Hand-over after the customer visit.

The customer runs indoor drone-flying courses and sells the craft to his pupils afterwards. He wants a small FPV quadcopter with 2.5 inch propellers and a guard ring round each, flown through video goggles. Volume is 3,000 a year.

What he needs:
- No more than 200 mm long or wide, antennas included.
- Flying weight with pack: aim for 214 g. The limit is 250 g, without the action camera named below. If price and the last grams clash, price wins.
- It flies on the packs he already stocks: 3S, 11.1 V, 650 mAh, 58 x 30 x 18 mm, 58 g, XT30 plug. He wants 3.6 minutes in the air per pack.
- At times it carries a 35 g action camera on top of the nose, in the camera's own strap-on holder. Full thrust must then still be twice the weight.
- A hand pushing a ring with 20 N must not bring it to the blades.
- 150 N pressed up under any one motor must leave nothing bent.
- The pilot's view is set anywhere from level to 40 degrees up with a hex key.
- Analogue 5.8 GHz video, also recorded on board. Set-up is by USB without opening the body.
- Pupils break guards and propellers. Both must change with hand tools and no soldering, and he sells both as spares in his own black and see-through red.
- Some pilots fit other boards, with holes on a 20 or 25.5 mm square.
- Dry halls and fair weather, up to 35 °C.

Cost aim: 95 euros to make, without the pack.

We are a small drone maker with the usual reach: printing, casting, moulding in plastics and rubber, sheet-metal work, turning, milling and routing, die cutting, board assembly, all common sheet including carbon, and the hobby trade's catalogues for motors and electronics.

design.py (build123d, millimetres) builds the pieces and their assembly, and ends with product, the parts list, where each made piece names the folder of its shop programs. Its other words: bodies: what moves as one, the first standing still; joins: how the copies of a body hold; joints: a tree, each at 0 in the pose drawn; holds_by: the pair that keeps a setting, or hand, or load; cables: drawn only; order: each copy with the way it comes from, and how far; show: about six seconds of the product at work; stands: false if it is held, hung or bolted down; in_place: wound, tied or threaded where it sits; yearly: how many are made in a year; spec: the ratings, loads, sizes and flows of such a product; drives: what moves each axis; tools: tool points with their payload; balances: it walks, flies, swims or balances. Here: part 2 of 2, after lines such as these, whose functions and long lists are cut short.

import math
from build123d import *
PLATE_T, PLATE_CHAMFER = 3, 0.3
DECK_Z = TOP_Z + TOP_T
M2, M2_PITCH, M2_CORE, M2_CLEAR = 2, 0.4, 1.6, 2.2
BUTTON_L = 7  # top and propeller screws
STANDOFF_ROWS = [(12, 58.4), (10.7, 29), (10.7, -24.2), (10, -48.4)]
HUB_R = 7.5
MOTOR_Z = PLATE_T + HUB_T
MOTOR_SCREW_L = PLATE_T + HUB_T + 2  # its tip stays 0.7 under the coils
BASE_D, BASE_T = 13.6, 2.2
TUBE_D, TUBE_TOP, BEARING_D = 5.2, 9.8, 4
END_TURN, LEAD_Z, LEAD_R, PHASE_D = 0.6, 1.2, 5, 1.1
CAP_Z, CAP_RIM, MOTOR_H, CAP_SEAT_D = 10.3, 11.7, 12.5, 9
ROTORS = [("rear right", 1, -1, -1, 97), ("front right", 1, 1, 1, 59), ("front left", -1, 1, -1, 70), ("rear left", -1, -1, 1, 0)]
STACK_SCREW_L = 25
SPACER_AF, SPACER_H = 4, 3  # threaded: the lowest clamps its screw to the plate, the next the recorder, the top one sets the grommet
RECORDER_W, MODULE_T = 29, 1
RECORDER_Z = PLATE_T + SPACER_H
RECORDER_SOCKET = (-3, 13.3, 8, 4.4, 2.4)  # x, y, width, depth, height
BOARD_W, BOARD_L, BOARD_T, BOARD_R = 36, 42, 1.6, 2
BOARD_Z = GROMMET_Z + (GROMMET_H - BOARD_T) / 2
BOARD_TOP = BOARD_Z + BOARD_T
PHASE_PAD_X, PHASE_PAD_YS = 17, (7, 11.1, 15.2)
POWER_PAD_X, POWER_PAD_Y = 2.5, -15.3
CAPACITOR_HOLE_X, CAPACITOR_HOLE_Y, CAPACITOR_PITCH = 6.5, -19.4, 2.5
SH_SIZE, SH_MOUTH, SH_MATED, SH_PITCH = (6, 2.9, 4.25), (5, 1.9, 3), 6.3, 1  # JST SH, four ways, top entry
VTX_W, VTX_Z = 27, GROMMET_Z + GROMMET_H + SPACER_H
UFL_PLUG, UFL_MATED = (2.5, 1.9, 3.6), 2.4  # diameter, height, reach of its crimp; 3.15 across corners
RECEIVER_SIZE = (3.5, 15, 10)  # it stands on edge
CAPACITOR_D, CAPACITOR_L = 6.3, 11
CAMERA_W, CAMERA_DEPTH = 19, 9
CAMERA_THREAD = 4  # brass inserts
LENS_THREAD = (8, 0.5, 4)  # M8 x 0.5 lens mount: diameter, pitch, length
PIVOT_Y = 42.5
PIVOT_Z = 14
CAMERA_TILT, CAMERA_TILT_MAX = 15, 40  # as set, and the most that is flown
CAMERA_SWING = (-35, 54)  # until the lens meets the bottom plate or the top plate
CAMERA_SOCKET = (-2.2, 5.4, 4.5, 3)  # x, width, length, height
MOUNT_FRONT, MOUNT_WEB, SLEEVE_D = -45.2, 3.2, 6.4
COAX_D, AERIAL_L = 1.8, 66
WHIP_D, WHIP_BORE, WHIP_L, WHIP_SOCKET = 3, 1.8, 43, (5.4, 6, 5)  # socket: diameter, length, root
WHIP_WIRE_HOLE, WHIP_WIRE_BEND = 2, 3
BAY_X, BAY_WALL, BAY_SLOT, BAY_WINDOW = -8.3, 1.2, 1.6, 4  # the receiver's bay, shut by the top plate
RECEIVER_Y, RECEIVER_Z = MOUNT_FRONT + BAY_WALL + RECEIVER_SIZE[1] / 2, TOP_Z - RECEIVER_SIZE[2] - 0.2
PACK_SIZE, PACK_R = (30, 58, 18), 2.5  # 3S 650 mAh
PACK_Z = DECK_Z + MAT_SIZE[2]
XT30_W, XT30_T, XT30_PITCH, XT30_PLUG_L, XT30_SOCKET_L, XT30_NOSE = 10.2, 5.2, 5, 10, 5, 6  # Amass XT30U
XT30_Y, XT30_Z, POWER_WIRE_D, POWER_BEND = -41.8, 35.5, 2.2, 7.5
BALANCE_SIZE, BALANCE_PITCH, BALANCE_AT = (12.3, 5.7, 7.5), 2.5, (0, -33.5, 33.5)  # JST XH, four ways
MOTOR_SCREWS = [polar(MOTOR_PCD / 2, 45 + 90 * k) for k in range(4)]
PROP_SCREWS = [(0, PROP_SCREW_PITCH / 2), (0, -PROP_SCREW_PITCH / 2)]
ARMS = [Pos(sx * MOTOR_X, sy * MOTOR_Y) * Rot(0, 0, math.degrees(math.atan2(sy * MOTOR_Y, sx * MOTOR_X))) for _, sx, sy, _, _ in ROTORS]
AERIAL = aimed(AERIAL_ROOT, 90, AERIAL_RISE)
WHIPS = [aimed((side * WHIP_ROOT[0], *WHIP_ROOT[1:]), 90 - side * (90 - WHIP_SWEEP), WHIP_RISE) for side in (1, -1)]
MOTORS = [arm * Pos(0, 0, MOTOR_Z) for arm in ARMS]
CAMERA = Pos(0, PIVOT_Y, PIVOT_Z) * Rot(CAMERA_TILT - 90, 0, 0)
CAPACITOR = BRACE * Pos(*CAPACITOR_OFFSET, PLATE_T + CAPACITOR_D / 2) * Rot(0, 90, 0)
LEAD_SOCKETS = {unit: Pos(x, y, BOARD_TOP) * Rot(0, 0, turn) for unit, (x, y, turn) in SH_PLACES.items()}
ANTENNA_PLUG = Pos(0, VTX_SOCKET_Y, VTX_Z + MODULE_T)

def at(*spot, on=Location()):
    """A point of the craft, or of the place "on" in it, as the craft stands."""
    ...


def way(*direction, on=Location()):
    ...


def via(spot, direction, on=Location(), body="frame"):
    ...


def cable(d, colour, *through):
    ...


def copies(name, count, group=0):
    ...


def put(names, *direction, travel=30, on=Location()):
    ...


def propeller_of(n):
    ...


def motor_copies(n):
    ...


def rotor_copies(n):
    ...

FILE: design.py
def phase_wires(n):
    _, sx, sy, _, _ = ROTORS[n]
    wires = []
    for k, pad_y in enumerate(PHASE_PAD_YS):
        v, flat, top = sx * sy * (k - 1) * PHASE_D, PLATE_T + PHASE_D / 2 + 0.1, BOARD_TOP + PHASE_D / 2 + 0.05
        wires.append(cable(PHASE_D, "black", via((0.3 - LEAD_R, v, MOTOR_Z + LEAD_Z), (-1, 0, 0), ARMS[n]),
                           via((-HUB_R - 1, v, MOTOR_Z + LEAD_Z - 0.2), (-1, 0, -0.1), ARMS[n]), via((-17, v, flat), (-1, 0, 0), ARMS[n]),
                           via((-29, v, flat), (-1, 0, 0), ARMS[n]), via((sx * 23.4, sy * (9.2 + 0.55 * pad_y), 9), (-0.35 * sx, -0.5 * sy, 1)),
                           via((sx * BOARD_W / 2, sy * pad_y, top), (-sx, 0, 0)), via((sx * PHASE_PAD_X, sy * pad_y, top), (-sx, 0, 0))))
    return wires


SIGNAL_D, SIGNAL_BEND = 0.7, 2.5
PLUG_SLACK = 1.5  # on each leg of the transmitter's lead
AHEAD, ASTERN, RISING, SINKING = (0, 1, 0), (0, -1, 0), (0, 0, 1), (0, 0, -1)


def plug_pin(unit, k):
    """Where wire k leaves the plug of a unit's lead."""
    return tuple((LEAD_SOCKETS[unit] * Pos((k - 1.5) * SH_PITCH, 0, SH_MATED)).position)


def recorder_wire(k, colour):
    """Over the control board's front edge and down to the recorder."""
    (x, y, z), r = plug_pin("recorder", k), SIGNAL_BEND
    end_x, end_y, end_z = RECORDER_SOCKET[0] + k - 1.5, RECORDER_SOCKET[1] + RECORDER_SOCKET[3] / 2, RECORDER_Z + MODULE_T + 0.9
    return cable(SIGNAL_D, colour, via((x, y, z), RISING), via((x, y + r, z + r), AHEAD), via((x, y + 2 * r, z), SINKING),
                 via((end_x - 1.5, y + 2 * r, end_z + 4), (0.3, 0, -1)), via((end_x, y + 2 * r - 4, end_z), ASTERN), via((end_x, end_y, end_z), ASTERN))


def transmitter_wire(k, colour):
    """A loop that is long enough to lift the plug out of its socket."""
    (x, y, z), r = plug_pin("transmitter", k), SIGNAL_BEND
    high = z + PLUG_SLACK
    return cable(SIGNAL_D, colour, via((x, y, z), RISING), via((x, y, high), RISING), via((x - r, y, high + r), (-1, 0, 0)), via((x - 2 * r, y, high), SINKING),
                 via((x - 2 * r, y, VTX_Z + MODULE_T), SINKING))


def receiver_wire(k, colour):
    """Inside the standoff to the slot of the receiver's bay."""
    (x, y, z), r, end = plug_pin("receiver", k), SIGNAL_BEND, RECEIVER_Y + RECEIVER_SIZE[1] / 2
    high = z + r + (3 - k) * SH_PITCH
    return cable(SIGNAL_D, colour, via((x, y, z), RISING), via((x, y, high - r), RISING), via((x, y - r, high), ASTERN), via((BAY_X + 0.6, STANDOFF_ROWS[2][1], high), ASTERN),
                 via((BAY_X, end + BAY_WALL, high), ASTERN), via((BAY_X, end, high), ASTERN))


def supply_wires(side, colour):
    x, z, top = side * POWER_PAD_X, BOARD_TOP + POWER_WIRE_D / 2 + 0.05, XT30_Z + XT30_PLUG_L + XT30_SOCKET_L + 2
    exit_y = 3 - PACK_SIZE[1] / 2
    r, pin = (exit_y - XT30_Y) / 2, CAPACITOR * Pos(0, -side * CAPACITOR_PITCH / 2, CAPACITOR_L / 2)
    hole = CAPACITOR_HOLE_X + side * CAPACITOR_PITCH / 2, CAPACITOR_HOLE_Y
    return [cable(POWER_WIRE_D, colour, via((x, POWER_PAD_Y, z), ASTERN), via((x, XT30_Y + POWER_BEND, z), ASTERN), via((x, XT30_Y, z + POWER_BEND), RISING),
                  via((x, XT30_Y, XT30_Z - 2), RISING)),
            cable(POWER_WIRE_D, colour, via((x, XT30_Y, top), RISING), via((x, XT30_Y + r, top + r), AHEAD), via((x, exit_y, top), SINKING),
                  via((x, exit_y, PACK_Z + PACK_SIZE[2]), SINKING)),
            cable(0.6, colour, via((0, 0, 0), RISING, pin), via((hole[0] + 0.5, STANDOFF_ROWS[2][1], 7), (-0.2, 1, 0.3)), via((*hole, BOARD_Z - 1), RISING), via((*hole, BOARD_Z), RISING))]


def balance_wire(k, colour):
    x, y, z = (k - 1.5) * BALANCE_PITCH, BALANCE_AT[1], PACK_Z + PACK_SIZE[2] - 2
    end = -PACK_SIZE[1] / 2
    return cable(1.2, colour, via((x, end, z), ASTERN), via((x, y, z - (end - y)), SINKING), via((x, y, BALANCE_AT[2] + BALANCE_SIZE[2]), SINKING))


def whip_wire(side, whip):
    """Out of the bay's floor, through the mount and up its tube."""
    (x, _, z), y = (whip * Pos(0, 0, -WHIP_WIRE_BEND)).position, RECEIVER_Y - RECEIVER_SIZE[1] / 2 + BAY_WINDOW + side
    across = [via((BAY_X + 3, y, z + 0.4), (1, 0, 0)), via((x - 3, y, z + 0.4), (1, 0, 0))] if side > 0 else []
    return cable(0.8, "grey", via((BAY_X, y, RECEIVER_Z), SINKING), *across, via((x, MOUNT_FRONT + 0.5, z), ASTERN), via((x, MOUNT_FRONT - 2.6, z), ASTERN),
                 via((0, 0, -0.6), RISING, whip), via((0, 0, WHIP_L - 3), RISING, whip))


# Rails and what hangs on them
#   VBAT   3S pack, 11.1 V, good for 45 A; 7 A in hover, 29 A at full throttle: XT30, two 18 AWG leads at the control board's rear pads, and the 220 uF capacitor beside them.
#          Four three-phase bridges on that board, 6 A steady and 10 A peak, each with three 26 AWG wires along its arm to the motor.
#          Battery and motor wires are soldered, as on all such craft. Resistors hold every low switch off until the firmware runs.
#          No encoders or brakes: the bridges commutate by back-EMF and brake by shorting the winding.
# No fuse yet: one must go into the red lead close to the XT30 before release.
# No cut-off at low voltage: the processor measures the pack and warns; it is charged off the craft, through XT30 and balance plug.
#   +5V    2 A step-down converter on the control board, loaded with 1.45 A, 1.74 A peak in a coil that saturates at 3 A: the 3V3 regulator, and
#          recorder with camera 0.65 A, video transmitter 0.5 A, receiver 0.1 A, each on four 30 AWG wires and a keyed JST SH plug (1 A).
#   +3V3   regulator on the control board, 0.2 A of its 0.5: processor, gyro, display chip, log memory and the four motor controllers.
#   USB    5 V for set-up, through a diode to the 3V3 regulator; a TVS array under the socket clamps it and both data lines.
#   Video  camera, recorder, display chip, transmitter, coax, dipole.
#   Stop   the radio's arming switch, or loss of its signal, stops the bridges; pulling the XT30 isolates the craft.
CABLES = [
    *[wire for n in range(4) for wire in phase_wires(n)],
    *supply_wires(-1, "red"), *supply_wires(1, "black"), *[balance_wire(k, colour) for k, colour in enumerate(("red", "yellow", "blue", "black"))],
    *[recorder_wire(k, colour) for k, colour in enumerate(("red", "black", "yellow", "blue"))],
    *[wire(k, colour) for wire in (transmitter_wire, receiver_wire) for k, colour in enumerate(("red", "black", "yellow", "green"))],
    cable(1.2, "black", via((CAMERA_SOCKET[0], 0.4, -CAMERA_DEPTH / 2 - CAMERA_SOCKET[2]), SINKING, CAMERA, "camera"), via((-4.6, 28, 9.6), (0, -1, -0.8)),
          via((0, 23.6, 6.4), (1, -0.4, 0)), via((4.6, 18, 7.8), ASTERN), via((4.6, 14, 7.8), ASTERN)),
    cable(COAX_D, "#d9b59c", via((0, -UFL_PLUG[2], UFL_MATED - UFL_PLUG[1] / 2), ASTERN, ANTENNA_PLUG), via((0, -22, 22), ASTERN), via((0, -29.5, 17.4), (0, -0.6, -1)),
          via((0, -37.5, 12.2), ASTERN), via((0, 0, 0), RISING, AERIAL)),
    *[whip_wire(side, place) for side, place in zip((1, -1), WHIPS)]]

FRAME = {"material": "aluminium 7075-T6", "finish": "#4a4f52 anodised aluminium"}
LAMINATE = {"material": "phenolic laminate", "finish": "#4a4f52 plastic"}
RED_NYLON = {"material": "PA6", "finish": "#d8141e plastic"}  # dyed, translucent in the blades; PC would need edges 1 mm thick to fill


def shank(length):
    return [{"male": True, "d": M2, "pitch": M2_PITCH, "from": [0, 0, 0], "to": [0, 0, -length]}]


def button_screw(length):
    return {"bought": f"button head socket screw M2x{length}, 10.9, with nylon locking patch", "material": "steel", "finish": "blackened steel", "threads": shank(length)}


def tapped(start, end):
    return {"male": False, "d": M2, "pitch": M2_PITCH, "from": list(start), "to": list(end)}


def lens_thread(male):
    d, pitch, length = LENS_THREAD
    return {"male": male, "d": d, "pitch": pitch, "from": [0, 0, CAMERA_DEPTH / 2], "to": [0, 0, CAMERA_DEPTH / 2 - length - (not male)]}


def bought(name, finish, material, grams, **more):
    return {"bought": name, "finish": finish, "material": material, "grams": grams, **more}


MOTOR = "brushless outrunner motor 1106, 3800 KV, 11.1 V, 6 A steady, cooled by its propeller"
SH = "JST SH connector pair, 4 ways, 1 A"
RECORDER = "split camera recorder board 29 x 29, 5 V 3.2 W"
CAMERA_UNIT = "micro FPV camera 19 x 19 with M8 lens, 3.3 V"
STRAP = "hook-and-loop battery strap 13.5 x 130 with wire buckle"
XT30 = "XT30U connector pair, 30 A"

product = {
    "name": "2.5 inch FPV quadcopter",
    "yearly": 3000,
    "pieces": {
        "Bottom plate": {"folder": "bottom_plate", **FRAME},
        "Top plate": {"folder": "top_plate", **LAMINATE},
        "Camera plate": {"folder": "camera_plate", **LAMINATE},
        "Standoff": {"folder": "standoff", "material": "aluminium 6061-T6", "finish": "black anodised aluminium"},
        "Guard": {"folder": "guard", "material": "PC", "finish": "black plastic"},
        "Propeller CW": {"folder": "propeller_cw", **RED_NYLON},
        "Propeller CCW": {"folder": "propeller_ccw", **RED_NYLON},
        "Tail mount": {"folder": "tail_mount", "material": "TPE", "finish": "#3a3c3e rubber"},  # TPU of 95 Shore A, moulded
        "Battery pad": {"folder": "battery_pad", "material": "rubber", "finish": "black rubber"},
        "Control board": {"folder": "control_board", "material": "FR4", "finish": "black plastic"},
        "Body screw": {"bought": "ISO4762 M2x8", "finish": "steel"},  # with a nylon locking patch
        "Stack screw": {"bought": f"socket head cap screw M2x{STACK_SCREW_L}, threaded to the head", "material": "steel", "finish": "steel", "threads": shank(STACK_SCREW_L)},
        "Camera screw": {"bought": "ISO4762 M2x5"},
        "Lock washer": bought("spring lock washer DIN 127 B2", "blackened steel", "spring steel", 0.04),
        "Stack nut": {"bought": "ISO10511 M2"},
        "Top screw": button_screw(BUTTON_L), "Motor screw": button_screw(MOTOR_SCREW_L), "Propeller screw": button_screw(BUTTON_L),
        "Motor base": bought(MOTOR, "black anodised aluminium", "aluminium", 1.1, threads=[tapped((x, y, 0), (x, y, BASE_T)) for x, y in MOTOR_SCREWS]),
        "Motor winding": bought(MOTOR, "copper", "copper", 3),
        "Motor bell": bought(MOTOR, "blackened steel", "steel", 3.1, threads=[tapped((x, y, MOTOR_H), (x, y, CAP_Z)) for x, y in PROP_SCREWS]),
        "Motor shaft": bought(MOTOR, "stainless steel", "steel", 0.3),
        "Stack spacer": bought("aluminium hex spacer M2 x 3, 4 across flats, threaded through", "black anodised aluminium", "aluminium", 0.09,
                               threads=[tapped((0, 0, 0), (0, 0, SPACER_H))]),
        "Grommet": bought("silicone damping grommet M2, 4.5 x 6.6", "#1f9c8c rubber", "silicone", 0.07),
        "Lead socket": bought(SH, "#e6dcc0 plastic", "PA6", 0.1),
        "Lead plug": bought(SH, "white plastic", "PA6", 0.05),
        "Recorder": bought(RECORDER, "#22272b plastic", "FR4", 7.5),
        "Recorder socket": bought(RECORDER, "white plastic", "PA6", 0.2),
        "Camera": bought(CAMERA_UNIT, "black plastic", "ABS", 6,
                         threads=[lens_thread(False), *[tapped((s * CAMERA_W / 2, 0, 0), (s * (CAMERA_W / 2 - CAMERA_THREAD), 0, 0)) for s in (1, -1)]]),
        "Camera lens": bought(CAMERA_UNIT, "black plastic", "glass", 3.5, threads=[lens_thread(True)]),
        "Camera socket": bought(CAMERA_UNIT, "#e6dcc0 plastic", "PA6", 0.1),
        "Video transmitter": bought("5.8 GHz video transmitter 400 mW, 20 x 20 holes, 5 V 2.5 W", "#22272b plastic", "FR4", 4.5),
        "Video antenna": bought("5.8 GHz sleeve dipole antenna on RG178, with a 3.5 mm stem", "#d9b59c plastic", "copper", 1.6),
        "Antenna plug": bought("U.FL plug on the antenna's coax", "brass", "brass", 0.05),
        "Antenna sleeve": bought("heat-shrink sleeve 5 x 12", "#e8483c rubber", "rubber", 0.15),
        "Antenna tube": bought("antenna tube 3 x 1.8 x 43", "black plastic", "PA6", 0.2),
        "Tube cap": bought("vinyl end cap for 3 mm tube", "#d8141e rubber", "rubber", 0.15),
        "Receiver": bought("2.4 GHz radio receiver in heat-shrink, 5 V 0.5 W", "black plastic", "FR4", 1.6),
        "Capacitor": bought("low-ESR electrolytic capacitor 220 uF 25 V, 6.3 x 11", "aluminium", "aluminium", 0.6),
        "Cable tie": bought("nylon cable tie 2.5 x 100", "#3a3c3e plastic", "PA6", 0.15, flexible=True),
        "Lead tie": bought("nylon cable tie 2.5 x 100", "#3a3c3e plastic", "PA6", 0.12, flexible=True),
        "Balance plug": bought("JST XHP-4 plug", "white plastic", "PA6", 0.4),
        "Battery": bought("LiPo battery pack 3S 11.1 V 650 mAh 70C", "#2b2d33 plastic", "PVC", 58),
        "Battery strap": bought(STRAP, "black fabric", "fabric", 2),
        "Strap buckle": bought(STRAP, "chrome", "steel", 0.9),
        "XT30 plug": bought(XT30, "#f2c218 plastic", "PA6", 0.9),
        "XT30 socket": bought(XT30, "#f2c218 plastic", "PA6", 1)},
    "bodies": {"frame": ["Bottom plate-1"], **{f"{name} rotor": rotor_copies(n) for n, (name, *_) in enumerate(ROTORS)},
               "camera": ["Camera-1", "Camera lens-1", "Camera socket-1", *copies("Camera screw", 2)]},
    "joins": [*[[propeller_of(n), f"Motor shaft-{n + 1}", "press"] for n in range(4)],
              *[["Tail mount-1", name, "press"] for name in ("Standoff-7", "Standoff-8", "Video antenna-1", "Antenna tube-1", "Antenna tube-2", "Receiver-1")],
              ["Antenna plug-1", "Video transmitter-1", "press"], *[[name, "Control board-1", "solder"] for name in copies("Lead socket", 3)],
              ["Antenna sleeve-1", "Video antenna-1", "press"], ["Tube cap-1", "Antenna tube-1", "press"], ["Tube cap-2", "Antenna tube-2", "press"],  # shrunk or stretched on
              ["Camera socket-1", "Camera-1", "solder"], ["Recorder socket-1", "Recorder-1", "solder"],
              ["Battery pad-1", "Top plate-1", "glue"],  # self-adhesive
              ["Cable tie-1", "Bottom plate-1", "tie"], ["Cable tie-1", "Capacitor-1", "tie"], ["Lead tie-1", "Tail mount-1", "tie"],
              ["Battery strap-1", "Top plate-1", "tie"], ["Battery strap-1", "Battery-1", "tie"]],  # pulled through its buckle and closed by hook and loop
    "joints": [*[{"name": f"{name} rotor", "type": "hinge", "on": "frame", "moves": f"{name} rotor", "at": at(0, 0, TUBE_TOP / 2, on=MOTORS[n]), "axis": way(0, 0, spin)}
                 for n, (name, _, _, spin, _) in enumerate(ROTORS)],
               {"name": "camera tilt", "type": "hinge", "on": "frame", "moves": "camera", "at": at(0, PIVOT_Y, PIVOT_Z), "axis": way(1, 0, 0),
                "range": [end - CAMERA_TILT for end in CAMERA_SWING], "holds_by": ["Camera-1", "Camera plate-1"]}],
    # 2.5 mN m an ampere: 6 A steady, 10 A peak. At full throttle the propeller holds it to 32,000 rpm and 7 A, and lifts 1.6 N.
    "drives": [{"joint": f"{name} rotor", "by": [f"Motor winding-{n + 1}", f"Motor bell-{n + 1}"], "rated": 0.015, "peak": 0.025, "speed": 192000, "brake": False}
               for n, (name, *_) in enumerate(ROTORS)],
    "tools": [{"on": "Top plate-1", "at": at(0, PIVOT_Y, DECK_Z), "payload_kg": 0.035}],
    "balances": True,
    "stands": False,
    "cables": CABLES,
    "order": [{"group": "controller", "steps": [{"put": ["Control board-1"]}, put(copies("Lead socket", 3), 0, 0, 1, travel=10), put(copies("Grommet", 4), 0, 0, 1, travel=10)]},
              {"group": "camera cage", "steps": [{"put": ["Camera-1", "Camera lens-1", "Camera socket-1"]}, put("Camera plate-1", 1, 0, 0), put("Camera plate-2", -1, 0, 0),
                                                 *[put(f"{name}-{k}", side, 0, 0) for k, side in ((1, 1), (2, -1)) for name in ("Lock washer", "Camera screw")]]},
              # The video antenna goes through its boss plug first; the receiver's antenna wires are threaded into their tubes on the bench.
              {"group": "tail", "steps": [{"put": ["Tail mount-1"]}, put("Video antenna-1", 0, 0, 1, on=AERIAL), put("Antenna sleeve-1", 0, 0, 1, on=AERIAL), put("Receiver-1", 0, 0, 1),
                                          *[put(f"{name}-{k + 1}", 0, 0, 1, on=place) for k, place in enumerate(WHIPS) for name in ("Antenna tube", "Tube cap")]]},
              {"group": "deck", "steps": [{"put": ["Top plate-1"]}, put("Battery pad-1", 0, 0, 1)]},
              {"put": ["Bottom plate-1"]}, put(copies("Guard", 4), 0, 0, 1), *[put(motor_copies(n), 0, 0, 1) for n in range(4)], put(copies("Motor screw", 16), 0, 0, -1),
              *[step for k in range(1, 5) for step in (put(f"Stack screw-{k}", 0, 0, -1), put(f"Stack spacer-{k}", 0, 0, 1))],
              put(["Recorder-1", "Recorder socket-1"], 0, 0, 1), put(copies("Stack spacer", 4, 1), 0, 0, 1),
              put("Capacitor-1", 0, 0, 1), {"put": ["Cable tie-1"], "in_place": "tied"},
              # The board drops over the capacitor's legs; these and the motor wires are soldered from above while it lies open.
              put("@controller", 0, 0, 1), put(copies("Stack spacer", 4, 2), 0, 0, 1),
              put(copies("Standoff", 8), 0, 0, 1), put(copies("Body screw", 8), 0, 0, -1), put("@tail", 0, 0, 1),
              put("XT30 plug-1", 0, 0, 1), {"put": ["Lead tie-1"], "in_place": "tied"},
              put("Video transmitter-1", 0, 0, 1), put(copies("Stack nut", 4), 0, 0, 1), put("@camera cage", 0, 0, 1),
              put([*copies("Lead plug", 3), "Antenna plug-1"], 0, 0, 1),
              # No wire is fast to the top plate.
              put("@deck", 0, 0, 1), put(copies("Top screw", 8), 0, 0, 1),
              put([propeller_of(n) for n in range(4)], 0, 0, 1), put(copies("Propeller screw", 8), 0, 0, 1),
              put(["Battery-1", "Balance plug-1"], 0, 0, 1), {"put": ["Battery strap-1", "Strap buckle-1"], "in_place": "tied"}, put("XT30 socket-1", 0, 0, 1)],
    "show": [{"move": {"camera tilt": -CAMERA_TILT}, "seconds": 0.6}, {"move": {"camera tilt": CAMERA_TILT_MAX - CAMERA_TILT}, "seconds": 0.9},
             {"move": {f"{name} rotor": 360 for name, *_ in ROTORS}, "seconds": 1.2},
             {"move": {f"{name} rotor": 1800 for name, *_ in ROTORS}, "seconds": 2, "steady": True},
             {"move": {f"{name} rotor": 2880 + 360 * spin for name, _, _, spin, _ in ROTORS}, "seconds": 1.5, "steady": True}],
    "spec": {"grams": 214, "size": [180, None, None], "volts": 11.1, "run_hours": 0.06},
}
